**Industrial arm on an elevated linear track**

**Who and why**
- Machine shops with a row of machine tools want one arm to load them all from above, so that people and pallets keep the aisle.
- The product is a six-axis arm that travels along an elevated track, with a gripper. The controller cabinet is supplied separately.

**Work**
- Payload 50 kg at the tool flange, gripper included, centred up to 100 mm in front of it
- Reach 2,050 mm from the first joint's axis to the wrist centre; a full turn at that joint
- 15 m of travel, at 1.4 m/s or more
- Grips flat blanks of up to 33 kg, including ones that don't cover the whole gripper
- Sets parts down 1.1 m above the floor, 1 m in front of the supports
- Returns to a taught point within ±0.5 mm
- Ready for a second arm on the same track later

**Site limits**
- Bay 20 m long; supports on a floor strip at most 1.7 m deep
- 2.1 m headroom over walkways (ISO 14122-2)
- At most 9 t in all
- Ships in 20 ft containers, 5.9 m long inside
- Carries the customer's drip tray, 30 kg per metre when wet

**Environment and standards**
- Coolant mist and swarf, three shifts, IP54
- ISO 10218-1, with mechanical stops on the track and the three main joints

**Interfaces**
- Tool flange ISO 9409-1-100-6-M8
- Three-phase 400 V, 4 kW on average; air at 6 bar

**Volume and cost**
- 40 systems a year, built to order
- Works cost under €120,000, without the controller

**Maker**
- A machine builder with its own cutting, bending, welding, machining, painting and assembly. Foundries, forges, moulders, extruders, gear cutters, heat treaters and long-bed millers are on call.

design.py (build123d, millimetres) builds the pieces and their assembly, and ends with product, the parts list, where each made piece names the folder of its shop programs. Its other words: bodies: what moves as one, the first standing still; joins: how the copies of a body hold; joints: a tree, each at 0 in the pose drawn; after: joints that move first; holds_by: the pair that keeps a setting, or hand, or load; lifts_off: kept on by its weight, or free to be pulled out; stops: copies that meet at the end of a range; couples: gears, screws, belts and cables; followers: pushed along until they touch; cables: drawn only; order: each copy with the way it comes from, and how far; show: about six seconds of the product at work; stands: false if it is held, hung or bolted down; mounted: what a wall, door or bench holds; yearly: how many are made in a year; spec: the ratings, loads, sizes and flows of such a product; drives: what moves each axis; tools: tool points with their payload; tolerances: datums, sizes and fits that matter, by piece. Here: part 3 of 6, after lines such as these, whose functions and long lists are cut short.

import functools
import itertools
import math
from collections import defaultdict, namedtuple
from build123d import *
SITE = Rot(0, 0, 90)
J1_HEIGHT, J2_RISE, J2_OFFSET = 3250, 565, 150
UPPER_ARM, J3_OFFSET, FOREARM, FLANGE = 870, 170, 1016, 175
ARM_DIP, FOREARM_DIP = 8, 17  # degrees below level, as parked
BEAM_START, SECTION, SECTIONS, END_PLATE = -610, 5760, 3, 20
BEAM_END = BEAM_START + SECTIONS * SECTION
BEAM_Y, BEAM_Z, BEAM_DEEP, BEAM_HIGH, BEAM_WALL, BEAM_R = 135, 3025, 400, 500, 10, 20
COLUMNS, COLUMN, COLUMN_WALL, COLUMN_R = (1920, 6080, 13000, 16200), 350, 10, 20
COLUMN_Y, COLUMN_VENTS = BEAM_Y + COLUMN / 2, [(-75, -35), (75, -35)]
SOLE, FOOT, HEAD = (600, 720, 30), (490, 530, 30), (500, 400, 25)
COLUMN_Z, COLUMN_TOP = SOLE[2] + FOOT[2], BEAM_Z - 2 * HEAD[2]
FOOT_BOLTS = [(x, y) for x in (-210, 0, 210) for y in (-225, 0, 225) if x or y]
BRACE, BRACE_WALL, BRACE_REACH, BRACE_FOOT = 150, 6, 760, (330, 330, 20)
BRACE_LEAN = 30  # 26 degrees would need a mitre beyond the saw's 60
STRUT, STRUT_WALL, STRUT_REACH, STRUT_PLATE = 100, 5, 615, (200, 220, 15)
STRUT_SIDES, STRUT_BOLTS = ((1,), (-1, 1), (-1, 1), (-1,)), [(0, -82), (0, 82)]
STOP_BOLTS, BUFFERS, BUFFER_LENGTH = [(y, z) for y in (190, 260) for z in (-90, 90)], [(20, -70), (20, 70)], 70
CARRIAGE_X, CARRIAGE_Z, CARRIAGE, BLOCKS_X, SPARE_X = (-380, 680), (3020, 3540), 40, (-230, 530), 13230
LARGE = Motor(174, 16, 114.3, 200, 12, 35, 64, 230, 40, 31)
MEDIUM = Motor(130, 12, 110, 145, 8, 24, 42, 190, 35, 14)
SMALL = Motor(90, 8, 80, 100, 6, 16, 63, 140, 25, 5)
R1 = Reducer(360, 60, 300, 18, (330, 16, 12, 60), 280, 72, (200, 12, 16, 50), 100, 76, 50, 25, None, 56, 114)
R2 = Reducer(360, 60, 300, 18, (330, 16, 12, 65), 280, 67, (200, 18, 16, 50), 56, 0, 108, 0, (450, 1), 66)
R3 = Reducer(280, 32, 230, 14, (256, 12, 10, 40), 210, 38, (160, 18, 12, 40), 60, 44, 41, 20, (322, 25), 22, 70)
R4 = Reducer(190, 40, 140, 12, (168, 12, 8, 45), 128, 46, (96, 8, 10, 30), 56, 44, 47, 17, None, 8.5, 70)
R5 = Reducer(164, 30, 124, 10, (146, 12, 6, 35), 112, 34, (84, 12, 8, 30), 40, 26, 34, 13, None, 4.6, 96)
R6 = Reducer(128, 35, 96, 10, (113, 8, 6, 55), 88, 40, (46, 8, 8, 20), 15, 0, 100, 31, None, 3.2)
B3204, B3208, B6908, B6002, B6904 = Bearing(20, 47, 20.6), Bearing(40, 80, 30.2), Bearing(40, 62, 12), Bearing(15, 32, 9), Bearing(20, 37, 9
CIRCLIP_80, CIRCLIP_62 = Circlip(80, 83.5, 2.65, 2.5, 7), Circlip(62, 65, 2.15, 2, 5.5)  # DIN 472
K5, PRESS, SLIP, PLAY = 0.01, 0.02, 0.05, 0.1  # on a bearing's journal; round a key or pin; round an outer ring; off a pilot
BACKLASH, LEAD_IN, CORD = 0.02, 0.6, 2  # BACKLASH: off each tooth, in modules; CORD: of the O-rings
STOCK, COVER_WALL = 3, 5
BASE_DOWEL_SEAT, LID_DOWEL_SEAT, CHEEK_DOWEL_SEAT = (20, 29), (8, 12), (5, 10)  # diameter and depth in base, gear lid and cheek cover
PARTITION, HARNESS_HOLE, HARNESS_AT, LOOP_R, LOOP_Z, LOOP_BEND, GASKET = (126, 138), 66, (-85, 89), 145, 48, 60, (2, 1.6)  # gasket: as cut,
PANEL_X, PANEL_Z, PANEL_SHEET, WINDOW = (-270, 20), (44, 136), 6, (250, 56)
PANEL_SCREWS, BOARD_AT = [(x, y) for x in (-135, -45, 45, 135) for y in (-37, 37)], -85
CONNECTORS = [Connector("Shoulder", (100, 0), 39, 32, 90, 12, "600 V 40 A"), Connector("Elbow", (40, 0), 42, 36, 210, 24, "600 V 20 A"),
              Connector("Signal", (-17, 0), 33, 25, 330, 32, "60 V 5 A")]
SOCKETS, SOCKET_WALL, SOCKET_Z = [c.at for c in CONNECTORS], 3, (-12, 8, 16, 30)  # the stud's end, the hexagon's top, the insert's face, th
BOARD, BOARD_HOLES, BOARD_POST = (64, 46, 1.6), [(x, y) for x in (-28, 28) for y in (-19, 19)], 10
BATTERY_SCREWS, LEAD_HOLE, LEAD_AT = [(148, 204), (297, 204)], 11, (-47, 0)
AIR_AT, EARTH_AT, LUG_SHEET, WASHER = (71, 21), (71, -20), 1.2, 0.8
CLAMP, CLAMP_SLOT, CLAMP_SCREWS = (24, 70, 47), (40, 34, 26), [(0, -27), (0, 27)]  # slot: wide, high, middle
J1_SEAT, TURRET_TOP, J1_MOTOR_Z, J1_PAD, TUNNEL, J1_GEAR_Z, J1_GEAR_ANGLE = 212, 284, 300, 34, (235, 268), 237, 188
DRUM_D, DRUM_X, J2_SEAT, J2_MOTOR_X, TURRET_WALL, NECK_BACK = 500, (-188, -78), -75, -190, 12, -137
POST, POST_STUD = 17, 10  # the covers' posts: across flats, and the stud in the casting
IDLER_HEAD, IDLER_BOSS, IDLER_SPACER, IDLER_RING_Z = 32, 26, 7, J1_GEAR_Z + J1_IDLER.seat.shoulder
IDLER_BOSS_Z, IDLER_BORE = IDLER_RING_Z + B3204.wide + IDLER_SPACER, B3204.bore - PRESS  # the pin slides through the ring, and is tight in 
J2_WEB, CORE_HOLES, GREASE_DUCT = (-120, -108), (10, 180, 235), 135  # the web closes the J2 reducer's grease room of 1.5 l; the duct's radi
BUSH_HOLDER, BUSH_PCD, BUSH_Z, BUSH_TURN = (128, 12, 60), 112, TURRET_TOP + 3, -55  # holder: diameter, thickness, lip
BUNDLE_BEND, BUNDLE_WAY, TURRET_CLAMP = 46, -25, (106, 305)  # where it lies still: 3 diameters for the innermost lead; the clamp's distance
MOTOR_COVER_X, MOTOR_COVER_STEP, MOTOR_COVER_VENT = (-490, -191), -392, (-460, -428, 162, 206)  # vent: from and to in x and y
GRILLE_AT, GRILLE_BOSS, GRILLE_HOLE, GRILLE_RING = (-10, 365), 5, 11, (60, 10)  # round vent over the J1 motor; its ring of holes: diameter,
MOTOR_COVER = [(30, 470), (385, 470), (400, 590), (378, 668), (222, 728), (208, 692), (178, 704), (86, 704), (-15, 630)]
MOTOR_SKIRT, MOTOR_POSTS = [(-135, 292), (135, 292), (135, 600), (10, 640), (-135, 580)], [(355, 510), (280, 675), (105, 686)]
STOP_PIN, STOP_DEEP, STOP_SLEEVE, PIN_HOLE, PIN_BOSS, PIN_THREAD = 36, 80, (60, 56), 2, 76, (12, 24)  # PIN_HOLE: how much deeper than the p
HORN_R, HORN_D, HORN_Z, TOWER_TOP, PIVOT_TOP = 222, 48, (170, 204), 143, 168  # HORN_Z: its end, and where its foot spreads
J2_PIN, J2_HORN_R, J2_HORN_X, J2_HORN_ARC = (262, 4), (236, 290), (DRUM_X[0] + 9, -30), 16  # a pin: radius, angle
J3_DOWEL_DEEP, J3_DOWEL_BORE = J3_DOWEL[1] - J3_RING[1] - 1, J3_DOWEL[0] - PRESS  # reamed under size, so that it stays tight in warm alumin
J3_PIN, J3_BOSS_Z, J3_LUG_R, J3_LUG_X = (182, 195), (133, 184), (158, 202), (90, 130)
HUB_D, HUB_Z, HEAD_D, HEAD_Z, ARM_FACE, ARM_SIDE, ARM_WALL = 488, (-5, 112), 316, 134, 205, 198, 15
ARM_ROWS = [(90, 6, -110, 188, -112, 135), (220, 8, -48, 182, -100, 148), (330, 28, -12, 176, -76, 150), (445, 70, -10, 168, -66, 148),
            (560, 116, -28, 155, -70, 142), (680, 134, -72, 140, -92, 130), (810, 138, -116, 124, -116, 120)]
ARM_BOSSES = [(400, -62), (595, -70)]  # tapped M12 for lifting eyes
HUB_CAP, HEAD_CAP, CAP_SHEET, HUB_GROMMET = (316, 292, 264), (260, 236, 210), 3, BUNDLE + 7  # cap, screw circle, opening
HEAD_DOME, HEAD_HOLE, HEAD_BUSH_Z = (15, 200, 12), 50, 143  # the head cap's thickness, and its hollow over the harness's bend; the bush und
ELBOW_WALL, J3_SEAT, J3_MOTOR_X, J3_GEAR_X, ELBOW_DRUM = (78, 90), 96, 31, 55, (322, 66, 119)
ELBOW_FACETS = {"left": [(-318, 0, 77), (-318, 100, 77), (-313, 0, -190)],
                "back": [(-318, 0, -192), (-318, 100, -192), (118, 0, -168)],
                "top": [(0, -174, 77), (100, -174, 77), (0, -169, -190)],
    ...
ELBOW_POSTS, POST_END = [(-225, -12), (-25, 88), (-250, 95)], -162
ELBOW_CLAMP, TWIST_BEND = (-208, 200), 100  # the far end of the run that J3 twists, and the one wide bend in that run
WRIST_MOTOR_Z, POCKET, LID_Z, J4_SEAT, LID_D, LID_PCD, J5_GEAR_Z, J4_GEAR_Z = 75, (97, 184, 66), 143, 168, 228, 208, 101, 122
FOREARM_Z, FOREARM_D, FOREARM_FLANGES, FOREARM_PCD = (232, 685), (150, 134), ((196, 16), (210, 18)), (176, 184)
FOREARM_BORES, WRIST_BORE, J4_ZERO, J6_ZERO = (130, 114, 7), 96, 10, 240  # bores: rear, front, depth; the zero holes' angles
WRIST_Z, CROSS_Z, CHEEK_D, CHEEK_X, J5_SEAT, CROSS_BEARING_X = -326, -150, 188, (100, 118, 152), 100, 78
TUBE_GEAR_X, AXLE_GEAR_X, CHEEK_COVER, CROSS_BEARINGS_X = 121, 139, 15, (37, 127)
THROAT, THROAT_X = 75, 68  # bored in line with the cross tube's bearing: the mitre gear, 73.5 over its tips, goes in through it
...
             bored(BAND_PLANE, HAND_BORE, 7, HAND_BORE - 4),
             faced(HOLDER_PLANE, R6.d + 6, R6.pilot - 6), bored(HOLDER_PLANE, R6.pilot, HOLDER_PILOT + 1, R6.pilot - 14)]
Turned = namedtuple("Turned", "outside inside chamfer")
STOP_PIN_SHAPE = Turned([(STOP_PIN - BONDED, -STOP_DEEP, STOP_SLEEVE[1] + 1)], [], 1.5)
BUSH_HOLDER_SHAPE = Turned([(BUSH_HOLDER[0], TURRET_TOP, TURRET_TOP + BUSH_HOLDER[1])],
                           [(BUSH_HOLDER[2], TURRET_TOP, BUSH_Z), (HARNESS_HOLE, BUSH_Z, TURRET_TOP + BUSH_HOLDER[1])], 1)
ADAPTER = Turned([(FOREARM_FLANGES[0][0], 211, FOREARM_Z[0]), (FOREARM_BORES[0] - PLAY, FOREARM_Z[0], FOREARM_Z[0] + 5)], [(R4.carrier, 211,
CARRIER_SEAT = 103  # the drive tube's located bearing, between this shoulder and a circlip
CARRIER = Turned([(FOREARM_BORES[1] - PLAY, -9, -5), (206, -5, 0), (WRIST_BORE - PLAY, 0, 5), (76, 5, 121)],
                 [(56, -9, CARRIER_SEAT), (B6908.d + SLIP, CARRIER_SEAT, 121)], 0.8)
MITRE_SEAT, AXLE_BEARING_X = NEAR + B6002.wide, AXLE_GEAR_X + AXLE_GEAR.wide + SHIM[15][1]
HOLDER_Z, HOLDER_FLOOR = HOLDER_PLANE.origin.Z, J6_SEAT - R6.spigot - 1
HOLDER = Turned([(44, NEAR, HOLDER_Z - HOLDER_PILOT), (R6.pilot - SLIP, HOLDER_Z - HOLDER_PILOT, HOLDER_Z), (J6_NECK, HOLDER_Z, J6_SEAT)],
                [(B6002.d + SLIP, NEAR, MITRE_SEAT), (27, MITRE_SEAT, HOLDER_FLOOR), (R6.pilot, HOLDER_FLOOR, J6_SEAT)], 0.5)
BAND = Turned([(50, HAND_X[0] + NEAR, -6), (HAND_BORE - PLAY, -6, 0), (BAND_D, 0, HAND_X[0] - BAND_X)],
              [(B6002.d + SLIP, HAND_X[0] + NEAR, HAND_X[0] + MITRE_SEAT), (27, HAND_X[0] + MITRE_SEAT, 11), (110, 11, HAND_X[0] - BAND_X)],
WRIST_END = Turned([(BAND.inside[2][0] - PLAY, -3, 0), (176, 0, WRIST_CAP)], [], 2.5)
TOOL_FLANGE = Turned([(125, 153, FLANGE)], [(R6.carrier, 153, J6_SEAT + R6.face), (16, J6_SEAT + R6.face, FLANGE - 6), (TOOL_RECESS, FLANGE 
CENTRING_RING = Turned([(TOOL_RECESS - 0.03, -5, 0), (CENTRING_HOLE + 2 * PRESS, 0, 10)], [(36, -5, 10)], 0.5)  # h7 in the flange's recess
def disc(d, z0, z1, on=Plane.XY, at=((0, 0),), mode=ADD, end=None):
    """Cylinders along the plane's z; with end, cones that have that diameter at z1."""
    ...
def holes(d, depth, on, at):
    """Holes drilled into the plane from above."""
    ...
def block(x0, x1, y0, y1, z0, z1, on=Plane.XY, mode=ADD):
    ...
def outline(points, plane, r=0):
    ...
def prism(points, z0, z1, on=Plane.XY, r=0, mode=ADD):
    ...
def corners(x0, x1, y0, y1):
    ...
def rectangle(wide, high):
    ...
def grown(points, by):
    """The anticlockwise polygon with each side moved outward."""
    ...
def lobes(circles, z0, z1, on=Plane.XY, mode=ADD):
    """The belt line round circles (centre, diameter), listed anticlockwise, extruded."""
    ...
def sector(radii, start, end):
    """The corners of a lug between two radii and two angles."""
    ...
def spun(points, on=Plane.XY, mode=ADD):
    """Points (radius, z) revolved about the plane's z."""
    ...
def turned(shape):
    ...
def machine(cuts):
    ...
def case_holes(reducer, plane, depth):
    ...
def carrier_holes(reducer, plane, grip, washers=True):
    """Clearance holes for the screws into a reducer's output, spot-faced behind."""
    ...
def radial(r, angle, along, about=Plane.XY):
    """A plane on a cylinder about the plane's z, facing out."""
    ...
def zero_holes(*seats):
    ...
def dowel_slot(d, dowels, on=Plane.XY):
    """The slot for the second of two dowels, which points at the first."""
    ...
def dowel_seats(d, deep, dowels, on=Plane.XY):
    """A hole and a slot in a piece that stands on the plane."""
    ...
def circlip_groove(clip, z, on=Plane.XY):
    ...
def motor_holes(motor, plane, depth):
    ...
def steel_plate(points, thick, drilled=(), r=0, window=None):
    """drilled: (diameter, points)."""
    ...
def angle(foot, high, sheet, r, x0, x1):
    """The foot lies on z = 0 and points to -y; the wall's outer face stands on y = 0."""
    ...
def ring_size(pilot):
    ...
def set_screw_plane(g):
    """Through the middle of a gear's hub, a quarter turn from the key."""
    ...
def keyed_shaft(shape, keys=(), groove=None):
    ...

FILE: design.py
def make_stop_pin():
    with BuildPart() as pin:
        turned(STOP_PIN_SHAPE)
        holes(*PIN_THREAD, Plane.XY.offset(STOP_PIN_SHAPE.outside[0][2]), [(0, 0)])
    return pin.part


def stop_ring(bore, d, length):
    with BuildPart() as ring:
        spun(corners(bore / 2, d / 2, 0, length))
    return ring.part


def make_panel_gasket():
    with BuildPart() as gasket:
        add(steel_plate(rectangle(PANEL_X[1] - PANEL_X[0], PANEL_Z[1] - PANEL_Z[0]), GASKET[0], [(CLEAR[6], PANEL_SCREWS)], 8))
        prism(rectangle(*WINDOW), 0, GASKET[0], r=9.5, mode=CUT)
    return gasket.part


def make_connector_plate():
    return steel_plate(rectangle(PANEL_X[1] - PANEL_X[0], PANEL_Z[1] - PANEL_Z[0]), PANEL_SHEET,
                       [(CLEAR[6], PANEL_SCREWS), *((c.stud, [c.at]) for c in CONNECTORS), (LEAD_HOLE, [LEAD_AT]), (12, [AIR_AT]), (6, [EARTH_AT]),
                        (3, [(BOARD_AT + x, y) for x, y in BOARD_HOLES])], 8)


def panel_socket(c):
    end, collar, insert, rim = SOCKET_Z
    with BuildPart() as shell:  # its contacts are left out
        disc(c.stud, end, 0)
        prism(circle_of(c.coupling + 10, 6), 0, collar)
        disc(c.coupling, collar, rim)
        disc(c.coupling - 2 * SOCKET_WALL, insert, rim, mode=CUT)
        block(c.coupling / 2 - SOCKET_WALL - 2, c.coupling / 2 - 1, -1.5, 1.5, insert, rim - 1, Plane.XY.rotated((0, 0, c.key)))
    return shell.part


def cable_plug(c):
    _, collar, insert, rim = SOCKET_Z
    ring, nose = c.coupling / 2, c.coupling / 2 - SOCKET_WALL - PLAY
    with BuildPart() as shell:
        spun([(ring, collar + 4), (ring + 5, collar + 4), (ring + 5, 45), (ring + 1, 48), (ring + 1, 85), (14, 95), (14, 120), (0, 120),
              (0, insert + 0.5), (nose, insert + 0.5), (nose, rim), (ring, rim)])
        block(nose - 2.2, nose + 1, -1.7, 1.7, insert, rim, Plane.XY.rotated((0, 0, c.key)), CUT)
    return shell.part


def make_battery_box():
    with BuildPart() as box:
        block(-82, 82, -35, 35, 0, 4)
        prism(rectangle(128, 70), 4, 74, r=10)
        disc(CLEAR[6], 0, 4, at=[(-74.5, 0), (74.5, 0)], mode=CUT)
    return box.part


def make_battery_board():
    return steel_plate(rectangle(*BOARD[:2]), BOARD[2], [(3.2, BOARD_HOLES)])


def hex_post(thread, across, length, stud):
    with BuildPart() as post:
        prism(circle_of(across / cos(30), 6), 0, length)
        disc(thread, -stud, 0)
        holes(thread, length - 3, Plane.XY.offset(length), [(0, 0)])
    return post.part


def cover_post(length):
    with BuildPart() as post:
        hexagon(POST, 0, length)
        disc(10, 0, 22, mode=CUT)
        holes(8, 28, Plane.XY.offset(length), [(0, 0)])
    return post.part


def make_motor_cover_post():
    return cover_post(DRUM_X[0] - MOTOR_COVER_X[0] - COVER_WALL)


def make_elbow_cover_post():
    return cover_post(ELBOW_WALL[0] - POST_END)


@functools.cache
def turret_casting():
    wall, (back, front) = TURRET_WALL, DRUM_X
    drum = facing((0, *J2_AT), X, Y)
    with BuildPart() as turret:
        spun([(0, J1_SEAT - STOCK), (R1.d / 2 - 2, J1_SEAT - STOCK), (R1.d / 2 - 2, J1_SEAT + 2), (186, J1_SEAT + 2), (186, 244), (164, 252),
              (164, TURRET_TOP - 8), (156, TURRET_TOP), (0, TURRET_TOP)])
        lobes([((-60, -6), 184), (J1_MOTOR_AT, 150)], TUNNEL[0] - wall, TURRET_TOP - 1)  # gear tunnel
        lobes([((-60, -6), 186), (J1_IDLER_AT, 186)], TUNNEL[0] - wall - 1, TURRET_TOP - 2)
        prism(rectangle(174, 174), -J1_PAD, STOCK, J1_MOTOR_PLANE, 12)
        spun([(0, back), (DRUM_D / 2 - 8, back), (DRUM_D / 2, back + 8), (DRUM_D / 2, front - 4), (DRUM_D / 2 - 4, front), (R2.d / 2 - 2, front),
              (R2.d / 2 - 2, J2_SEAT + STOCK), (0, J2_SEAT + STOCK)], drum)
        disc(228, J2_MOTOR_X - STOCK, back + 1, drum)
        prism(rectangle(*CLAMP[:2]), TURRET_TOP - 1 - TURRET_CLAMP[1], 0, TURRET_CLAMP_SEAT, 4)
        with BuildPart(mode=ADD):  # neck: a rear wall, two posts and a raking rib on a shelf
            prism([(NECK_BACK, 245), (-115, 225), (100, 225), (338, 408), (J2_OFFSET, J2_RISE), (-90, 612), (NECK_BACK, 585)], back + 1, front - 6, ACROSS, 6)
            for window in ([(-113, 292), (-6, 292), (-6, 445), (-113, 540)], [(36, 292), (116, 292), (116, 450), (36, 450)],
                           [(146, 292), (298, 408), (146, 408)]):
                prism(window, back, front, ACROSS, 8, CUT)
        prism([(J2_OFFSET + 240, J2_RISE + 15), (J2_OFFSET + 254, J2_RISE + 30), (J2_OFFSET + 234, J2_RISE + 112), (J2_OFFSET + 205, J2_RISE + 120)], back + 1, back + 50, ACROSS, 3)  # raised pad on the drum's rim
        for face, side in zip(J2_HORNS, (1, -1)):  # the J2 stops
            prism(sector(J2_HORN_R, *sorted((face, face + side * J2_HORN_ARC))), *J2_HORN_X, drum, 3)
        disc(HORN_D, HORN_Z[0], TUNNEL[0] - wall, at=[(-HORN_R, 0)])  # the J1 stop; its foot spans the tunnel's floor
        prism([(-HORN_D, HORN_Z[1]), (HORN_D / 2 + 2, HORN_Z[1]), (HORN_D * 0.75, TUNNEL[0] - wall), (-2 * HORN_D + 10, TUNNEL[0] - wall)],
              -HORN_R - HORN_D / 2 - 1, HORN_D / 2 - HORN_R + 1, ACROSS)
        spun([(115, back + wall), (DRUM_D / 2 - wall - 6, back + wall), (DRUM_D / 2 - wall, back + wall + 6), (DRUM_D / 2 - wall, front - wall - 6),
              (DRUM_D / 2 - wall - 6, front - wall), (192, front - wall), (184, J2_WEB[0]), (69, J2_WEB[0]), (69, J2_MOTOR_X + 30),
              (112, J2_MOTOR_X + 30)], drum, CUT)
        disc(56, back, back + wall, drum, [polar(185, a) for a in CORE_HOLES], CUT)
        disc(40, back + 1, J2_WEB[0] + 1, drum, [(GREASE_DUCT, 0)])
        disc(20, back + wall, J2_WEB[1] + 1, drum, [(GREASE_DUCT, 0)], CUT)
        spun([(0, -200), (54, -200), (54, J2_WEB[1]), (R2.pilot / 2 - STOCK, J2_WEB[1]), (R2.pilot / 2 - STOCK, J2_SEAT + 10), (0, J2_SEAT + 10)], drum, CUT)
        disc(24, back + 1, back + wall + 8, ACROSS, MOTOR_POSTS)  # back the posts' threads, which are deeper than the wall
        disc(R1.pilot - 2 * STOCK, 200, TUNNEL[0], mode=CUT)
        disc(R1.pilot + 2, *TUNNEL, mode=CUT)
        lobes([((-60, -6), 160), (J1_IDLER_AT, 161)], *TUNNEL, mode=CUT)
        disc(LARGE.pilot - 2 * STOCK, TUNNEL[0] - 3, J1_MOTOR_Z + STOCK, at=[J1_MOTOR_AT], mode=CUT)
        disc(74, 260, TURRET_TOP, mode=CUT)
        disc(IDLER_BOSS, IDLER_BOSS_Z - STOCK, TUNNEL[1] + 1, at=[J1_IDLER_AT])
    return turret.part


TURRET_DECK, DRUM_BACK = Plane.XY.offset(TURRET_TOP), facing((DRUM_X[0], 0, 0), -X, -Y)
GREASE_J1, GREASE_J2 = [(45, -120), (-45, -120)], [(-J2_OFFSET - GREASE_DUCT, J2_RISE)]  # nipple and outlet; J2's outlet is in its reducer
BUSH_SCREWS = circle_of(BUSH_PCD, 3)


def make_turret():
    with BuildPart() as turret:
        add(turret_casting())
        machine([*TURRET_CUTS, IDLER_FACE])
        case_holes(R1, J1_PLANE, 18.5)
        case_holes(R2, J2_PLANE, 26)
        motor_holes(LARGE, J1_MOTOR_PLANE, 25)
        motor_holes(LARGE, J2_MOTOR_PLANE, 25)
        disc(IDLER_BORE, IDLER_BOSS_Z, J1_MOTOR_Z, at=[J1_IDLER_AT], mode=CUT)  # through, so that the pin can be driven out
        disc(10, DRUM_X[0], DRUM_X[0] + POST_STUD + 5, ACROSS, MOTOR_POSTS, CUT)
        holes(8, TURRET_TOP - TUNNEL[1], TURRET_DECK, GREASE_J1)
        holes(8, TURRET_WALL, DRUM_BACK, GREASE_J2)
        holes(6, 12, TURRET_DECK, BUSH_SCREWS)
        holes(6, 12, TURRET_CLAMP_SEAT, CLAMP_SCREWS)
        zero_holes(radial(186, 270, 229), radial(DRUM_D / 2, 0, -120, facing((0, *J2_AT), X, Y)))
    return turret.part


def make_bush_holder():
    with BuildPart() as holder:
        turned(BUSH_HOLDER_SHAPE)
        disc(CLEAR[6], 0, BUSH_HOLDER[1], TURRET_DECK, BUSH_SCREWS, CUT)
    return holder.part


def make_cable_clamp():
    with BuildPart() as clamp:  # two halves with a rubber lining
        prism(rectangle(*CLAMP[:2]), 0, CLAMP[2], r=3)
        prism([(y, z + CLAMP_SLOT[2]) for y, z in rectangle(*CLAMP_SLOT[:2])], -CLAMP[0], CLAMP[0], ACROSS, 6, CUT)
        disc(CLEAR[6], 0, CLAMP[2], at=CLAMP_SCREWS, mode=CUT)
    return clamp.part


def motor_cover_body(wall=0, past=0):
    """The cover's outside, or with wall the room in it. Its sides open by 1 degree toward the turret."""
    end, rim = MOTOR_COVER_X
    with BuildPart() as body:
        for points, x in ((MOTOR_COVER, end), (MOTOR_SKIRT, MOTOR_COVER_STEP)):
            stations = (x + wall, rim + past)
            loft([outline(grown(points, (at - x) * sin(1.1) - wall), ACROSS.offset(at), 9 - wall if points is MOTOR_SKIRT else 7)
                  for at in stations], ruled=True)
        if not wall:
            disc(104, MOTOR_COVER_STEP - GRILLE_BOSS, MOTOR_COVER_STEP, ACROSS, [GRILLE_AT], end=116)
    return body.part


@functools.cache
def motor_cover_casting():
    with BuildPart() as cover:
        add(motor_cover_body())
        add(motor_cover_body(COVER_WALL, 1), mode=CUT)
        disc(84, MOTOR_COVER_STEP, MOTOR_COVER_STEP + COVER_WALL, ACROSS, [GRILLE_AT], CUT, 96)
        block(-377, 0, -132, 52, 270, 305, mode=CUT)  # clears the J1 motor's pad
        prism(corners(*MOTOR_COVER_VENT), 680, 710, r=6.5, mode=CUT)
    return cover.part


def make_motor_cover():
    with BuildPart() as cover:
        add(motor_cover_casting())
        disc(CLEAR[8], MOTOR_COVER_X[0], MOTOR_COVER_X[0] + COVER_WALL, ACROSS, MOTOR_POSTS, CUT)
        disc(GRILLE_HOLE, MOTOR_COVER_STEP - GRILLE_BOSS, MOTOR_COVER_STEP, ACROSS, [GRILLE_AT, *circle_of(*GRILLE_RING, GRILLE_AT)], CUT)
    return cover.part


# ================================================================ upper arm
def arm_beam(wall=0):
    sections = []
    for x, inner, inner_top, inner_bottom, outer_top, outer_bottom in ARM_ROWS:
        section = grown([(inner_top, inner), (inner_bottom, inner), (outer_bottom, ARM_SIDE), (outer_top, ARM_SIDE)], -wall)
        sections.append(outline(section, ACROSS.offset(x - 4 * bool(wall) * (1 if x < 400 else -1)), 9 if wall else 16).face().outer_wire())
    return Solid.make_loft(sections)

@functools.cache
def upper_arm_casting():
    wall, top = ARM_WALL, ARM_FACE + STOCK
    hub, head, hub_face, head_face = HUB_D / 2, HEAD_D / 2, HUB_PLANE.origin.Z, HEAD_PLANE.origin.Z
    at_head = facing((UPPER_ARM, 0, 0), Z, X)
    with BuildPart() as arm:
        spun([(30, hub_face - 4 - STOCK), (150, hub_face - 4 - STOCK), (152, HUB_Z[0]), (hub - 5, HUB_Z[0]), (hub, HUB_Z[0] + 5), (hub, HUB_Z[1]),
              (hub - 8, HUB_Z[1] + 22),
              (176, ARM_FACE - 3), (160, ARM_FACE - 3), (160, top), (30, top)])
        spun([(HEAD_HOLE / 2, head_face - 3 - STOCK), (115, head_face - 3 - STOCK), (117, HEAD_Z - 1), (head - 3, HEAD_Z - 1), (head, HEAD_Z + 2),
              (head - 2, ARM_FACE - 17), (head - 6, ARM_FACE - 8), (head - 15, ARM_FACE - 3),
              (132, ARM_FACE - 3), (132, top), (HEAD_HOLE / 2, top)], at_head)
        add(arm_beam())
        prism([(205, -118), (232, -104), (288, -14), (288, 30), (205, 30)], HUB_Z[0] + 3, 108, r=6)  # stop lug
        for x, y in ARM_BOSSES:
            disc(30, -y - 14, -y + 14, facing((x, 0, ARM_SIDE - 22), -Y, X))
        with BuildPart(mode=CUT):
            spun([(0, hub_face + 27), (140, hub_face + 27), (152, HUB_Z[0] + wall), (hub - wall - 6, HUB_Z[0] + wall), (hub - wall, HUB_Z[0] + wall + 6),
                  (hub - wall, HUB_Z[1]), (168, ARM_FACE - 18),
                  (HUB_CAP[2] / 2, ARM_FACE - 18), (HUB_CAP[2] / 2, top), (0, top)])
            spun([(0, head_face + 22), (head - wall - 6, head_face + 22), (head - wall - 2, head_face + 27), (head - wall - 4, ARM_FACE - 21),
                  (HEAD_CAP[2] / 2, ARM_FACE - 17), (HEAD_CAP[2] / 2, top), (0, top)], at_head)
        with BuildPart(mode=CUT):
            add(arm_beam(wall))
            disc(300, -20, hub_face + 28, mode=CUT)
            disc(196, 100, head_face + 23, at_head, mode=CUT)
        disc(PIN_BOSS, -STOP_DEEP - wall, STOCK, J2_PIN_SEAT)  # bosses for the stop pins
        disc(STOP_PIN - 2 * STOCK, STOCK - STOP_DEEP - PIN_HOLE, STOCK, J2_PIN_SEAT, mode=CUT)
        disc(40, *J3_BOSS_Z, at=[J3_PIN_AT])
        for x, y in ARM_BOSSES:
            disc(26, -y - 26, -y - 8, facing((x, 0, ARM_SIDE - 22), -Y, X))
    return arm.part


def make_upper_arm():
    with BuildPart() as arm:
        add(upper_arm_casting())
        machine(ARM_CUTS)
        carrier_holes(R2, HUB_PLANE, 25)
        carrier_holes(R3, HEAD_PLANE, 20)
        holes(6, 15, HUB_CAP_PLANE, circle_of(HUB_CAP[1], 6))
        holes(6, 15, HEAD_CAP_PLANE, circle_of(HEAD_CAP[1], 6))
        holes(J3_DOWEL_BORE, J3_DOWEL_DEEP + PIN_HOLE, J3_PIN_SEAT, [(0, 0)])
        for x, y in ARM_BOSSES:
            holes(12, 28, facing((x, y - 14, ARM_SIDE - 22), -Y, X), [(0, 0)])
        zero_holes(radial(HUB_D / 2, 270, 20), radial(HEAD_D / 2 - 0.5, 90, 150, facing((UPPER_ARM, 0, 0), Z, X)))
    return arm.part


def arm_cap(cap, thick, opening, deep):
    with BuildPart() as plate:
        disc(cap[0], 0, thick)
        disc(CLEAR[6], 0, thick, at=circle_of(cap[1], 6), mode=CUT)
        disc(opening, 0, deep, mode=CUT)
    return plate.part


def make_hub_cap():
    return arm_cap(HUB_CAP, CAP_SHEET, HUB_GROMMET, CAP_SHEET)


def make_head_cap():
    return arm_cap(HEAD_CAP, *HEAD_DOME)


def grommet(hole, sheet):
    with BuildPart() as ring:
        r = hole / 2
        spun([(r - 3.5, -3), (r + 1, -3), (r + 1, 0), (r, 0), (r, sheet), (r + 3, sheet), (r + 3, sheet + 3), (r - 3.5, sheet + 3)])
    return ring.part


# ================================================================ elbow
def facet(name, inward=0):
    """A facet's plane, facing out."""
    a, b, c = (Vector(*p) for p in ELBOW_FACETS[name])
    normal = (b - a).cross(c - a).normalized()
    normal *= math.copysign(1, normal.dot(a - Vector(-100, 60, 0)))
    return Plane(origin=a - normal * inward, z_dir=normal)


def faceted(z0, z1, inward=0):
    with BuildPart() as body:
        block(-400, 200, -250, 350, z0, z1)
        for name in ELBOW_FACETS:
            if body.part.intersect(facet(name, inward)):
                split(bisect_by=facet(name, inward), keep=Keep.BOTTOM)
    return body.part


def post_seat(x):
    """The z of a cover screw's spot face."""
    back = facet("back")
    return round(back.origin.Z - (x - back.origin.X) * back.z_dir.X / back.z_dir.Z + 1.5)


@functools.cache
def elbow_cover_body():
    with BuildPart() as body:
        add(faceted(-250, ELBOW_WALL[0] - 1))
        fillet([e for e in body.edges() if e.center().Z < ELBOW_WALL[0] - 2], 4)
    return body.part


@functools.cache
def elbow_cover_casting():
    reach = ELBOW_DRUM[0] / 2 + 2
    with BuildPart() as cover:
        add(elbow_cover_body())
        add(faceted(-250, 100, COVER_WALL), mode=CUT)
        for x, y in ELBOW_POSTS:
            disc(26, post_seat(x) + 1, POST_END, at=[(x, y)], end=22)
        prism([(-reach, 100), *(polar(reach / cos(22.5), a) for a in (202.5, 247.5, 292.5, 337.5)), (reach, 100)], 100, 130, ACROSS, mode=CUT)  # passes the J3 drum
    return cover.part


def make_elbow_cover():
    with BuildPart() as cover:
        add(elbow_cover_casting())
        for x, y in ELBOW_POSTS:
            disc(CLEAR[8], -200, POST_END, at=[(x, y)], mode=CUT)
            disc(20, -200, post_seat(x), at=[(x, y)], mode=CUT)
    return cover.part


GEAR_CASE = [(J4_AT, LID_D), (J5_MOTOR_AT, 96), (J4_MOTOR_AT, 96)]


@functools.cache
def elbow_casting():
    d, x0, x1 = ELBOW_DRUM
    with BuildPart() as elbow:
        add(faceted(*ELBOW_WALL))
        lobes(GEAR_CASE, ELBOW_WALL[1] - 1, LID_Z + STOCK)
        fillet(elbow.edges(Select.NEW), 4)
        for plane in (J4_MOTOR_PLANE, J5_MOTOR_PLANE, J6_MOTOR_PLANE):
            prism(rectangle(92, 92), -5, STOCK, plane, 6)
        disc(d, x0, x1, ACROSS)
        block(108, 117, 1 - d / 2, d / 2 - 1, 0, ELBOW_WALL[0] + 1)
        prism([(100, -100), (140, -70), (236, ELBOW_WALL[0] - 8), (236, ELBOW_WALL[0] + 1), (100, ELBOW_WALL[0] + 1)], x0 + 1, 104, ACROSS)  # webs from the drum to the gear case
        prism([(x0 + 1, -10), (x0 + 1, 90), (10, 70)], ELBOW_WALL[1] - 1, LID_Z - 1)
        prism([(60, 100), (110, 100), (110, LID_Z - 1), (60, LID_Z - 1)], x0 - 2, J3_SEAT, ACROSS)
        disc(176, J3_MOTOR_X + 3, x0 + 1, ACROSS)
        prism(sector(J3_LUG_R, *J3_LUG), *J3_LUG_X, ACROSS, 3)  # the J3 stop
        disc(R3.rim[0] + 6, x1, J3_LUG_X[1], ACROSS, mode=CUT)
        prism(corners(-67, 67, -67, 63), J3_MOTOR_X - x0 - 1, STOCK, facing(J3_MOTOR_PLANE.origin, -X, -Y), 12)
        disc(LID_D + 6, LID_Z + STOCK, 200, at=[J4_AT], mode=CUT)
        disc(R3.d + 4, J3_SEAT + STOCK, 130, ACROSS, mode=CUT)
        disc(R3.pilot - 2 * STOCK, 80, 130, ACROSS, mode=CUT)
        disc(148, 52, 81, ACROSS, mode=CUT)
        disc(MEDIUM.pilot - 2 * STOCK, 20, J3_MOTOR_X + 5, ACROSS, [J3_MOTOR_AT], CUT)
        disc(70, 20, 81, ACROSS, [J3_MOTOR_AT], CUT)
        disc(POCKET[1], POCKET[0], 200, at=[J4_AT], mode=CUT)
        disc(POCKET[2], POCKET[0], 200, at=[J4_MOTOR_AT, J5_MOTOR_AT], mode=CUT)
        disc(56, 60, POCKET[0], at=[J4_AT, J4_MOTOR_AT, J5_MOTOR_AT], mode=CUT)
    return elbow.part


def make_elbow_housing():
    with BuildPart() as elbow:
        add(elbow_casting())
        machine(ELBOW_CUTS)
        case_holes(R3, J3_PLANE, 26)
        motor_holes(MEDIUM, J3_MOTOR_PLANE, 17)
        for plane in (J4_MOTOR_PLANE, J5_MOTOR_PLANE, J6_MOTOR_PLANE):
            motor_holes(SMALL, plane, 17)
        holes(8, 24, Plane.XY.offset(LID_Z), LID_SCREWS)
        holes(8, 12, Plane.XY.offset(LID_Z), LID_DOWELS)
        zero_holes(radial(ELBOW_DRUM[0] / 2, 180, 110, ACROSS))
        disc(10, ELBOW_WALL[0], ELBOW_WALL[0] + POST_STUD + 5, at=ELBOW_POSTS, mode=CUT)
        disc(AIR_HOLE, *ELBOW_WALL, at=[AIR_PORT], mode=CUT)
        holes(6, ELBOW_WALL[1] - ELBOW_WALL[0], ELBOW_CLAMP_SEAT, CLAMP_SCREWS)
        holes(8, 15, ELBOW_DRUM_BACK, GREASE_J3)
    return elbow.part


AIR_PORT, AIR_HOLE, ELBOW_DRUM_BACK = (ELBOW_CLAMP[0], ELBOW_CLAMP[1] + 48), 21, facing((ELBOW_DRUM[1], 0, 0), -X, Y)
GREASE_J3, GREASE_LID, GREASE_CHEEK = [(-100, 0), (92, 40)], [(-112, 225), (-112, 115)], [(66, CROSS_Z / 2), (-66, CROSS_Z / 2)]  # nipple and outlet


def make_gear_lid():
    with BuildPart() as lid:
        lobes(GEAR_CASE, LID_Z, J4_SEAT)
        machine([bored(J4_PLANE, R4.pilot, J4_SEAT - LID_Z)])
        case_holes(R4, J4_PLANE, 21)
        disc(CLEAR[8], LID_Z, J4_SEAT, at=LID_SCREWS, mode=CUT)
        disc(8, LID_Z, J4_SEAT, at=GREASE_LID, mode=CUT)
        dowel_seats(*LID_DOWEL_SEAT, LID_DOWELS, Plane.XY.offset(LID_Z))
        holes(6, 14, GUARD_PLANE, GUARD_SCREWS)
        zero_holes(radial(LID_D / 2, J4_ZERO, 12, LID_PLANE))
    return lid.part


def make_guard_bracket():
    wide, foot, sheet = GUARD_BRACKET
    with BuildPart() as bracket:
        angle(foot, sum(GUARD_Z) / 2 - J4_SEAT, sheet, sheet, -wide / 2, wide / 2)
        block(-10, 10, -foot, -2 * sheet - 1, 0, sheet, mode=CUT)  # passes a screw of the lid
        disc(CLEAR[6], 0, sheet, at=GUARD_SCREWS, mode=CUT)
        disc(6, 0, sheet, FRONT, [(0, COIL_Z[0] - J4_SEAT)], CUT)
    return bracket.part


def make_coil_guard():
    with BuildPart() as guard:
        spun(corners(GUARD_D / 2 - GUARD_SHEET, GUARD_D / 2, *GUARD_Z))
    return guard.part


def make_grease_plug():
    with BuildPart() as plug:
        disc(8, -8, 0)
        disc(12, 0, 3)
        hexagon(4, -3, 3, CUT)
    return plug.part


def make_grease_nipple():
    with BuildPart() as nipple:
        disc(8, -8, 0)
        prism(circle_of(11.5, 6), 0, 4)
        spun([(0, 4), (2.4, 4), (2.4, 8), (3.2, 9.5), (2.2, 12), (0, 12)])
    return nipple.part


# ================================================================ forearm and wrist
def make_forearm_adapter():
    with BuildPart() as adapter:
        turned(ADAPTER)
        pcd, count, thread, _ = R4.out
        top = Plane.XY.offset(FOREARM_Z[0] + 5)
        holes(CLEAR[thread], 30, top, circle_of(pcd, count))
        holes(WASHERS[thread][1] + 1, 11, top, circle_of(pcd, count))
        holes(8, 30, top, circle_of(FOREARM_PCD[0], 8))
        zero_holes(radial(FOREARM_FLANGES[0][0] / 2, J4_ZERO, FOREARM_Z[0] - 11))
    return adapter.part


def forearm_outline(stock=0):
    (z0, z1), ((d0, t0), (d1, t1)), (root, tip) = FOREARM_Z, FOREARM_FLANGES, FOREARM_D
    return [(d0 / 2, z0 - stock), (d0 / 2, z0 + t0), (root / 2 + 5, z0 + t0), (root / 2, z0 + t0 + 8), (tip / 2, z1 - t1 - 40), (tip / 2 + 4, z1 - t1 - 16),
            (tip / 2 + 15, z1 - t1),
            (d1 / 2 - 3, z1 - t1), (d1 / 2, z1 - t1 + 3), (d1 / 2, z1 + stock)]


@functools.cache
def forearm_casting():
    with BuildPart() as tube:
        spun([*forearm_outline(STOCK), (FOREARM_BORES[1] / 2 - 2, FOREARM_Z[1] + STOCK), (FOREARM_BORES[0] / 2 - 2, FOREARM_Z[0] - STOCK)])
        disc(22, -8, 0, COIL_SEAT, end=18)
    return tube.part


def make_forearm():
    z0, z1 = FOREARM_Z
    with BuildPart() as tube:
        add(forearm_casting())
        disc(220, z0 - STOCK, z0, mode=CUT)
        disc(220, z1, z1 + STOCK, mode=CUT)
        machine([bored(facing((0, 0, z), out, X), d, FOREARM_BORES[2]) for z, out, d in zip(FOREARM_Z, (-Z, Z), FOREARM_BORES)])
        disc(CLEAR[8], z0, z0 + FOREARM_FLANGES[0][1], at=circle_of(FOREARM_PCD[0], 8), mode=CUT)
        disc(CLEAR[8], z1 - FOREARM_FLANGES[1][1], z1, at=circle_of(FOREARM_PCD[1], 8), mode=CUT)
        disc(6, z1 - FOREARM_FLANGES[1][1], z1 - 6, at=[FOREARM_CLIP], mode=CUT)
        holes(6, 11, COIL_SEAT, [(0, 0)])
    return tube.part


def make_bearing_carrier():
    with BuildPart() as carrier:
        turned(CARRIER)
        circlip_groove(CIRCLIP_62, CARRIER_SEAT + B6908.wide)
        disc(CLEAR[8], -5, 0, at=circle_of(FOREARM_PCD[1], 8), mode=CUT)
    return carrier.part


def wrist_neck(wall=0):
    """Lofted from the round flange to the cheek. A row: z, from and to in x, height, corner."""
    rows = [(WRIST_Z + 14, -68, 68, 136, 66), (-270, -62, 76, 124, 56), (-225, -56, 104, 112, 40), (-185, -54, 112, 108, 30), (CROSS_Z, -54, 112, 106, 26)]
    return Solid.make_loft([outline(corners(x0 + wall, x1 - wall, wall - h / 2, h / 2 - wall), Plane.XY.offset(z), r - wall).face().outer_wire() for z, x0, x1,
                            h, r in rows])


GREASE_CROSS = [facing((-57, 0, CROSS_Z), -X, Y), facing((50, 58, CROSS_Z), Y, X)]  # nipple and outlet of the two mitre pairs
GREASE_HAND = [radial(66, 135, 88), radial(HAND_D / 2 + 3, 270, 30, ACROSS)]  # and of the third pair and the J6 reducer


@functools.cache
def wrist_casting():
    inner, floor, rim = CHEEK_X
    cross = facing((0, 0, CROSS_Z), X, Y)
    with BuildPart() as wrist:
        spun([(0, WRIST_Z - STOCK), (FOREARM_FLANGES[1][0] / 2 - 2, WRIST_Z - STOCK), (FOREARM_FLANGES[1][0] / 2 - 2, WRIST_Z + 17), (98, WRIST_Z + 22),
              (0, WRIST_Z + 22)])
        add(wrist_neck())
        fillet(wrist.edges(Select.NEW), 12)
        spun([(0, -57), (36, -57), (49, -50), (55, -36), (55, inner + 4), (0, inner + 4)], cross)
        lobes([((0, 0), CHEEK_D), ((0, CROSS_Z), CHEEK_D - 0.2)], inner + 2, rim + STOCK, ACROSS)
        fillet(wrist.edges(Select.NEW), 8)
        disc(R5.d, inner - STOCK, inner + 3, ACROSS)
        disc(22, -10, 0, GREASE_CROSS[1], end=20)
        lobes([((0, 0), CHEEK_D - 28), ((0, CROSS_Z), CHEEK_D - 28.2)], floor, rim + STOCK, ACROSS, CUT)
        disc(90, WRIST_Z - STOCK, CROSS_Z, mode=CUT, end=84)
        spun([(0, -45), (34, -45), (44, -34), (44, THROAT_X - 8), (THROAT / 2 - STOCK, THROAT_X), (THROAT / 2 - STOCK, CROSS_BEARING_X + STOCK),
              (B3208.d / 2 - STOCK, CROSS_BEARING_X + 2 * STOCK), (B3208.d / 2 - STOCK, floor), (0, floor)], cross, CUT)
        disc(R5.pilot - 2 * STOCK, inner - STOCK, floor, ACROSS, mode=CUT)
    return wrist.part


def make_wrist_housing():
    with BuildPart() as wrist:
        add(wrist_casting())
        machine(WRIST_CUTS)
        case_holes(R5, J5_PLANE, 15.5)
        holes(8, 22, WRIST_PLANE, circle_of(FOREARM_PCD[1], 8))
        holes(6, 18, CHEEK_PLANE, CHEEK_SCREWS)
        holes(5, 10, CHEEK_PLANE, CHEEK_DOWELS)
        circlip_groove(CIRCLIP_80, CROSS_BEARING_X + B3208.wide - CHEEK_X[1], CROSS_PLANE)
        for seat in GREASE_CROSS:
            holes(8, 18, seat, [(0, 0)])
        zero_holes(radial(CHEEK_D / 2, 180, 112, ACROSS))
    return wrist.part


AXLE_SEAT = AXLE_BEARING_X + B6002.wide - CHEEK_X[2]
CHEEK_CUTS = [bored(facing((0, 0, 0), -Z, X), B6002.d + SLIP, AXLE_SEAT, 0), Cut(facing((0, 0, 0), -Z, X), 26, -AXLE_SEAT - 1, -AXLE_SEAT, 0),
              bored(facing((0, CROSS_Z / 2, 0), -Z, X), 24, CHEEK_COVER + 0.3, 0), Cut(facing((0, CROSS_Z, 0), -Z, X), 26, -4, 0, 0)]


def make_cheek_cover():
    with BuildPart() as cover:
        lobes([((0, 0), CHEEK_D), ((0, CROSS_Z), CHEEK_D - 0.2)], 0, CHEEK_COVER)
        disc(CLEAR[6], 0, CHEEK_COVER, at=CHEEK_SCREWS, mode=CUT)
        disc(8, 0, CHEEK_COVER, at=GREASE_CHEEK, mode=CUT)
        dowel_seats(*CHEEK_DOWEL_SEAT, CHEEK_DOWELS)
        holes(6, 11, Plane.XY.offset(CHEEK_COVER), [CHEEK_CLIP])
        machine(CHEEK_CUTS)
    return cover.part


@functools.cache
def hand_casting():
    x0, x1 = HAND_X
    with BuildPart() as hand:
        spun([(15, x1 + STOCK), (66, x1 + STOCK), (68, x1 - 4), (HAND_D / 2 - 5, x1 - 4), (HAND_D / 2, x1 - 9), (HAND_D / 2, x0 - STOCK),
              (15, x0 - STOCK)], ACROSS)
        disc(J6_NECK, 20, HOLDER_Z + STOCK)
        for seat in GREASE_HAND:
            disc(22, -10, 0, seat, end=20)
        disc(HAND_BORE - 4, x0 - STOCK, HAND_PLANE.origin.X - 18, ACROSS, mode=CUT)
        spun([(0, 30), (31, 30), (31, 82), (R6.pilot / 2 - 4, 96), (R6.pilot / 2 - 4, 120), (0, 120)], mode=CUT)
    return hand.part


def make_j6_housing():
    with BuildPart() as hand:
        add(hand_casting())
        machine(HAND_CUTS)
        carrier_holes(R5, HAND_PLANE, 16)
        case_holes(R6, HOLDER_PLANE, 18)
        holes(8, 22, BAND_PLANE, circle_of(140, 6, start=0))
        for seat in GREASE_HAND:
            holes(8, 40, seat, [(0, 0)])
        zero_holes(radial(HAND_D / 2, 180, 45, ACROSS), radial(J6_NECK / 2, J6_ZERO, 90))
    return hand.part


def make_j6_holder():
    with BuildPart() as holder:
        turned(HOLDER)
        disc(9, HOLDER_Z - HOLDER_PILOT, HOLDER_FLOOR, at=circle_of(66, 4), mode=CUT)  # let the grease through to the reducer
        holes(CLEAR[R6.case[2]], HOLDER_FLANGE, J6_PLANE, circle_of(*R6.case[:2]))
    return holder.part


TORQUE_PIN_SEAT = radial(BAND_D / 2, 270, HAND_X[0] - TORQUE_PIN_X)
TORQUE_PIN_DEEP, TORQUE_PIN_BORE = TORQUE_PIN[1] + BAND_D / 2 - FLANGE - SWIVEL_FORK, TORQUE_PIN[0] - PRESS  # it hangs by its press fit


def make_axle_cap():
    with BuildPart() as cap:
        turned(BAND)
        disc(CLEAR[8], 0, 50, at=circle_of(140, 6, start=0), mode=CUT)
        holes(TORQUE_PIN_BORE, TORQUE_PIN_DEEP + PIN_HOLE, TORQUE_PIN_SEAT, [(0, 0)])
    return cap.part


def make_wrist_cap():
    with BuildPart() as cap:
        turned(WRIST_END)
        disc(CLEAR[8], 0, WRIST_CAP, at=circle_of(140, 6, start=0), mode=CUT)
        holes(WASHERS[8][1] + 1, WRIST_CAP_SEAT, Plane.XY.offset(WRIST_CAP), circle_of(140, 6, start=0))
    return cap.part


TOOL_SCREWS, TOOL_DOWEL = circle_of(100, 6), (50, 0)


def make_tool_flange():
    with BuildPart() as flange:
        turned(TOOL_FLANGE)
        recess = Plane.XY.offset(FLANGE - 6)
        holes(CLEAR[8], 20, recess, circle_of(*R6.out[:2]))
        holes(15, 8.5, recess, circle_of(*R6.out[:2]))
        holes(8, 22, Plane.XY.offset(FLANGE), TOOL_SCREWS + [TOOL_DOWEL])
        zero_holes(radial(TOOL_FLANGE.outside[0][0] / 2, J6_ZERO, FLANGE - 11))
    return flange.part


# ================================================================ gripper
BAR_X = (TOOL_PLATE[0] - TOOL_BAR) / 2
BAR_SCREWS, CUPS_Y, CROSS_BAR_Y = (-170, 0, 170), (-235, 235), (TOOL_LENGTH - TOOL_BAR) / 2


def make_swivel_rotor():
    """ISO 9409-1-100-6-M8 on both faces; z = 0 lies on the tool flange."""
    (d, length), (_, _, ring_end) = SWIVEL, SWIVEL_RING
    with BuildPart() as rotor:  # its passage, slip rings and bearings are left out
        turned(Turned([(CENTRING_RING.outside[0][0], -5, 0), (d, 0, 10), (d + 6, 10, 26), (d, 26, ring_end + PLAY), (TOOL_FLANGE.outside[0][0], ring_end + PLAY, length)],
                      [(CENTRING_HOLE, -5, length - 6), (TOOL_RECESS, length - 6, length)], 0.5))
        disc(CLEAR[8], 0, length, at=TOOL_SCREWS, mode=CUT)
        for face in (Plane.XY.offset(12), Plane.XY.offset(length)):
            extrude(dowel_slot(8, [(0, 0), TOOL_DOWEL], face), -12, mode=CUT)  # the pilots centre it, and the dowels only set its angle
    return rotor.part


def make_swivel_ring():
    (d, _), (outside, z0, z1), slot = SWIVEL, SWIVEL_RING, (TORQUE_PIN[0] + SLIP) / 2
    with BuildPart() as ring:
        turned(Turned([(outside, z0, z1)], [(d + PLAY, z0, 10 - SLIP), (d + 6 + PLAY, 10 - SLIP, 26 + SLIP), (d + PLAY, 26 + SLIP, z1)], 0.5))
        block(TORQUE_PIN_X - 10, 4 - outside / 2, -14, 14, z0, SWIVEL_FORK)
        block(TORQUE_PIN_X - 10, TORQUE_PIN_X + slot + 1, -slot, slot, z0, SWIVEL_FORK, mode=CUT)
        prism(corners(outside / 2 - 7, SWIVEL_PORT[0], -14, 14), SWIVEL_PORT[1] - 10, SWIVEL_FORK, r=3)  # air port and plug
    return ring.part


def make_tool_plate():
    windows = [corners(-60, 60, y, y + 50) for y in (-125, 95)]
    with BuildPart() as plate:
        prism([(x, y + TOOL_SHIFT) for x, y in rectangle(*TOOL_PLATE[:2])], 0, TOOL_PLATE[2], r=15)
        for window in windows:
            prism(window, 0, TOOL_PLATE[2], r=12, mode=CUT)
        disc(CLEAR[8], 0, TOOL_PLATE[2], at=TOOL_SCREWS + [(x, y + TOOL_SHIFT) for x in (-BAR_X, BAR_X) for y in BAR_SCREWS], mode=CUT)
        disc(8 - PRESS, 0, TOOL_PLATE[2], at=[TOOL_DOWEL], mode=CUT)  # the dowel is pressed in, and comes off with the gripper
        disc(6, 0, TOOL_PLATE[2], at=EJECTOR_SCREWS, mode=CUT)
        disc(CENTRING_HOLE, 0, TOOL_PLATE[2], mode=CUT)
    return plate.part


def make_centring_ring():
    return keyed_shaft(CENTRING_RING)


def make_tool_bar():
    return steel_plate(rectangle(TOOL_BAR, TOOL_LENGTH), TOOL_BAR,
                       [(8, [(0, y) for y in (*BAR_SCREWS, -CROSS_BAR_Y, CROSS_BAR_Y)]), (12, [(0, y) for y in CUPS_Y])])


def make_cross_bar():
    return steel_plate(rectangle(TOOL_PLATE[0], TOOL_BAR), TOOL_PLATE[2], [(CLEAR[8], [(-BAR_X, 0), (BAR_X, 0)])])


def make_suction_cup():
    with BuildPart() as cup:  # four hold 3,270 N at 0.8 bar; 37 kg at the track's full acceleration ask 950
        spun([(2.5, -20), (6, -20), (6, 0), (18, 0), (18, 14), (45, 22), (33, 30), (60, 44), (57, 44), (28, 30), (2.5, 20)])
    return cup.part


def make_hose_fitting():
    reach, high = FITTING_MOUTH
    side = facing((0, 0, high), X, Y)
    with BuildPart() as fitting:
        disc(12, -12, 0)
        hexagon(14, 0, 8)
        disc(13, 8, high + 7)
        disc(12, 0, reach, side)
        disc(6.5, -12, high + 4, mode=CUT)
        disc(6, 0, reach, side, mode=CUT)
    return fitting.part


def make_air_bulkhead():
    with BuildPart() as fitting:
        disc(12, -12, 0)
        hexagon(14, 0, 8)
        disc(13, 8, 24)
        disc(6, -12, 24, mode=CUT)
    return fitting.part


def make_hose_clip():
    eye = facing((0, 0, CLIP_EYE), X, Y)
    with BuildPart() as clip:
        disc(6, -8, CLIP_EYE - 8)
        hexagon(10, 0, 4)
        disc(20, -4, 4, eye)
        disc(14, -4, 4, eye, mode=CUT)
    return clip.part


def make_ejector():
    with BuildPart() as ejector:
        block(-55, 55, -30, 30, 0, 6)
        prism(rectangle(70, 60), 6, 48, r=6)
        disc(CLEAR[6], 0, 6, at=[(-45, 0), (45, 0)], mode=CUT)
    return ejector.part


# ================================================================ fasteners: the head bears on z = 0
def shank(d, length, top=0):
    spun([(0, -length), (d / 2 - 0.6, -length), (d / 2, 0.6 - length), (d / 2, top), (0, top)])


def hexagon(across, z0, z1, mode=ADD):
    prism(circle_of(across / cos(30), 6, start=0), z0, z1, mode=mode)


def cap_screw(d, length):
    head, key = CAP_HEAD[d]
    with BuildPart() as screw:
        shank(d, length)
        disc(head, 0, d)
        hexagon(key, 0.45 * d, d, CUT)
    return screw.part


def hex_bolt(d, length):
    with BuildPart() as bolt:
        shank(d, length)
        hexagon(1.5 * d, 0, 0.625 * d)
    return bolt.part


def button_screw(d, length):
    with BuildPart() as screw:
        shank(d, length)
        spun([(0, 0), (0.875 * d, 0), (0.875 * d, 0.08 * d), (0.72 * d, 0.3 * d), (0.36 * d, 0.55 * d), (0, 0.55 * d)])
        hexagon(0.5 * d + 1, 0.2 * d, d, CUT)
    return screw.part


def sunk_screw(d, length):
    """Its top is z = 0."""
    cone = (SUNK_HEAD - 1) * d / 2
    with BuildPart() as screw:
        shank(d, length, -cone)
        disc(d, -cone, 0, end=SUNK_HEAD * d)
        hexagon(0.6 * d, -0.4 * d, 0, CUT)
    return screw.part


def set_screw(d, length):
    with BuildPart() as screw:
        shank(d, length)
        hexagon(d / 2, -0.4 * d, 0, CUT)
    return screw.part


def make_nut():
    with BuildPart() as nut:
        hexagon(24, 0, 14.8)
        disc(16, 0, 14.8, mode=CUT)
    return nut.part


def dowel_pin(d, length):
    with BuildPart() as pin:
        turned(Turned([(d, 0, length)], [], d / 10))
    return pin.part


# ================================================================ where every copy stands, and the order in which it goes in
places, bodies, joins = defaultdict(list), defaultdict(list, frame=[]), []
ROBOT = Pos(0, 0, J1_HEIGHT) * FRONT.location
ARM = Location(facing((0, -J2_RISE, J1_HEIGHT + J2_OFFSET), X, (0, -cos(ARM_DIP), -sin(ARM_DIP))))
ELBOW = Location(facing((ARM * Pos(UPPER_ARM, 0, 0)).position, (0, cos(FOREARM_DIP), -sin(FOREARM_DIP)), X))
SHAFTS = ELBOW * Pos(0, J3_OFFSET, 0)
WRIST = SHAFTS * Pos(0, 0, FOREARM)
HAND = WRIST * Rot(FOREARM_DIP - 90, 0, 0)
WORLD, FLIP, SIDE, FACE = Location(), Rot(180, 0, 0), ACROSS.location, FRONT.location


def point(frame, *p):
    return [round(v, 3) for v in (frame * Pos(*p)).position]


def way(frame, v=Z, length=1):
    return [round(c * length, 6) for c in ((frame * Pos(*v)).position - frame.position).normalized()]


def sited(v):
    return point(SITE, *v)


def put(name, body, *spots):
    copies = [f"{name}-{len(places[name]) + k + 1}" for k in range(len(spots))]
    places[name] += spots
    bodies[body] += copies
    return copies


def fit(copies, direction=Z, travel=100):
    return {"put": copies, "from": way(SITE, direction), "travel": travel}


def group(name, steps, direction, travel):
    return [{"group": name, "steps": steps}, fit([f"@{name}"], direction, travel)]


def join(kind, to, *copies):
    joins.extend([copy, to, kind] for copy in copies)


def screws(name, body, frame, points, z=0):
    return fit(put(name, body, *(frame * Pos(x, y, z) for x, y in points)), way(frame), int(name.split("x")[-1]) + 10)


def one_by_one(*steps):
    return [{**step, "put": [copy]} for step in steps for copy in step["put"]]


def sealed(pilot, body, frame):
    """The O-ring that lies on a seat, whose z points out of the metal."""
    return fit(put(f"O-ring {ring_size(pilot)}x{CORD}", body, frame * Pos(0, 0, 0.6 * CORD / 2)), way(frame), 30)

def output_sealed(r, body, seat, travel=30):
    """The O-ring that goes into a hollow reducer's output face before the link's seat closes on it."""
    return {**sealed(r.seal, body, seat), "from": sited(back(seat)), "travel": travel}


def greased(body, frame, spots):
    nipple, outlet = (frame * Pos(*at, 0) for at in spots)
    return fit(put("Grease nipple", body, nipple) + put("Grease plug", body, outlet), way(frame), 20)


def greased_apart(on, seats):
    """A nipple and its outlet on two faces, each of its own body."""
    return [fit(put(name, body, seat), way(seat), 20) for name, body, seat in zip(("Grease nipple", "Grease plug"), on, seats)]


def washered(name, body, frame, points, z=0):
    """Screws that bear on aluminium: the steps for their washers and for them."""
    thread = int(name.split("M")[-1].split("x")[0])
    return [fit(put(f"Washer M{thread}", body, *(frame * Pos(x, y, z) for x, y in points)), way(frame), 10),
            screws(name, body, frame, points, z + WASHERS[thread][2])]


def dowelled(name, body, into, frame, points, deep):
    pins = put(name, body, *(frame * Pos(x, y, -deep) for x, y in points))
    join("press", into, *pins)
    return fit(pins, way(frame), deep + 10)


clips = {}


def clipped(name, body, seat, sideways=False):
    clips[name], clip = (body, seat), put("Hose clip", body, seat)
    return {"put": clip, "path": [way(SITE * seat, Z, 8.5), way(SITE * seat, X, 150)]} if sideways else fit(clip, way(seat), 15)


def earthed(body, frame, size, screw):
    return [fit(put(f"Earth lug M{size}", body, frame), way(frame), 10),
            fit(put(f"Toothed washer M{size}", body, frame * Pos(0, 0, LUG_SHEET)), way(frame), 10),
            screws(screw, body, frame, [(0, 0)], LUG_SHEET + WASHER)]


def cable_clamp(body, seat):
    return [fit(put("Cable clamp", body, seat), way(seat), 30), screws("Screw M6x55", body, seat, CLAMP_SCREWS, CLAMP[2])]


def locked(g, body, at, length):
    """The set screw in a gear's hub, with its tip on the shaft."""
    seat = at * set_screw_plane(g).location
    return fit(put(f"Set screw M6x{length}", body, seat * Pos(0, 0, g.bore / 2 + length)), way(seat), 15)


def posts(name, body, seats):
    return [fit(put("Set screw M10x25", body, *(seat * Pos(0, 0, 25 - POST_STUD) for seat in seats)), way(seats[0]), 20),
            fit(put(name, body, *seats), way(seats[0]), 30)]


def keyed(frame, like):
    """The frame, turned so that its x lies on the other's."""
    return Location(facing(frame.position, way(frame), way(like, X)))


def meshed(a, turn, b, angle):
    """How far gear b is turned to mesh with a, which is turned by turn and sees b at angle."""
    return angle + 180 + 180 / b.teeth - (turn - angle) * a.teeth / b.teeth


def motor(size, body, turns, frame, like=None):
    return put(f"{size} motor", body, frame) + put(f"{size} encoder", body, frame) + put(f"{size} rotor", turns, keyed(frame, like or frame))


def reducer(axis, body, output, turns, frame, carrier_like, input_like=None):
    return put(f"{axis} reducer case", body, frame) + put(f"{axis} reducer carrier", output,
                                                          keyed(frame, carrier_like)) + put(f"{axis} reducer input", turns, keyed(frame, input_like or frame))


def bearing(size, outside, inside, frame):
    return put(f"Bearing {size} outer", outside, frame) + put(f"Bearing {size} inner", inside, frame)


def case_screws(r, body, frame):
    pcd, count, thread, length = r.case
    return screws(f"Screw M{thread}x{length}", body, frame, circle_of(pcd, count), r.thick - thread - 1)


def carrier_screws(r, body, frame, grip, washers=True):
    pcd, count, thread, length = r.out
    words = f"Screw M{thread}x{length}", body, frame * FLIP, circle_of(pcd, count), grip
    return washered(*words) if washers else [screws(*words)]


def motor_screws(m, length, body, frame):
    return screws(f"Screw M{m.screw}x{length}", body, frame * FLIP, circle_of(m.pcd, 4), m.flange)


def back(frame):
    return way(frame, -Z)


# Screws are grade 12.9 and bolts 8.8, all set with threadlocker. "glue" is anaerobic retaining compound, but for the strips' beds.
# Where a joint's screws bear on aluminium they stand on hardened washers and take the torque of grade 10.9: under 230 MPa on the casting.
# The gear lid, the wrist's flange, its cover and its caps go on with liquid gasket, which is left undrawn

# ---------------------------------------------------------------- columns and beam; MAG fillet welds
order = [fit(put("Sole plate", "frame", *(Pos(x, COLUMN_Y, 0) for x in COLUMNS)))]
STRUT_X, STRUT_TOP = COLUMN / 2 + STRUT_REACH, BEAM_Z - HEAD[2] - STRUT_PLATE[2]
for n, (x, sides) in enumerate(zip(COLUMNS, STRUT_SIDES), 1):
    spot = Pos(x, COLUMN_Y, 0)
    post, foot, head = put("Column", "frame", spot * Pos(0, 0, COLUMN_Z)), put("Foot plate", "frame", spot * Pos(0, 0, SOLE[2])), put("Head plate", "frame", spot * Pos(0, 0, COLUMN_TOP))
    join("weld", *post, *foot, *head)
    steps = [fit(post), fit(foot, -Z), fit(head)]
    for turn in (0, 90):
        toe = spot * Rot(0, 0, turn) * Pos(COLUMN / 2 + BRACE_REACH, 0, 0)
        brace, shoe = put("Brace", "frame", toe * Pos(0, 0, BRACE_FOOT[2]) * Rot(0, -BRACE_LEAN, 0)), put("Brace foot", "frame", toe)
        join("weld", *brace, *post, *shoe)
        steps += [fit(brace, way(toe, X)), fit(shoe, -Z)]
    for side in sides:
        knee = spot * Rot(0, 0, 90 - 90 * side)
        strut, plate = put("Strut", "frame", knee * Pos(COLUMN / 2, 0, STRUT_TOP - STRUT_REACH) * Rot(0, 45, 0)), put("Strut plate", "frame", knee * Pos(STRUT_X, 0, STRUT_TOP))
        join("weld", *strut, *post, *plate)
        steps += [fit(strut, way(knee, X)), fit(plate)]
    order += [*group(f"column {n}", steps, Z, 100), *one_by_one(screws("Bolt M20x55", "frame", spot, FOOT_BOLTS, COLUMN_Z))]

TRAVEL = (BEAM_START + BUFFER_LENGTH - CARRIAGE_X[0], BEAM_END - 2 * BUFFER_LENGTH - 2 * CARRIAGE_X[1] + CARRIAGE_X[0])
SPARE_TRAVEL = (CARRIAGE_X[1] + BUFFER_LENGTH - CARRIAGE_X[0] - SPARE_X, BEAM_END - BUFFER_LENGTH - CARRIAGE_X[1] - SPARE_X)
FREE_END = BEAM_END - BUFFER_LENGTH - CARRIAGE_X[1]  # where the arm meets the beam's far buffers, with the spare carriage off the rails
STRUT_PADS = [x + side * STRUT_X for x, sides in zip(COLUMNS, STRUT_SIDES) for side in sides]
STARTS, beam, tubes = [BEAM_START + k * SECTION for k in range(SECTIONS)], [], []
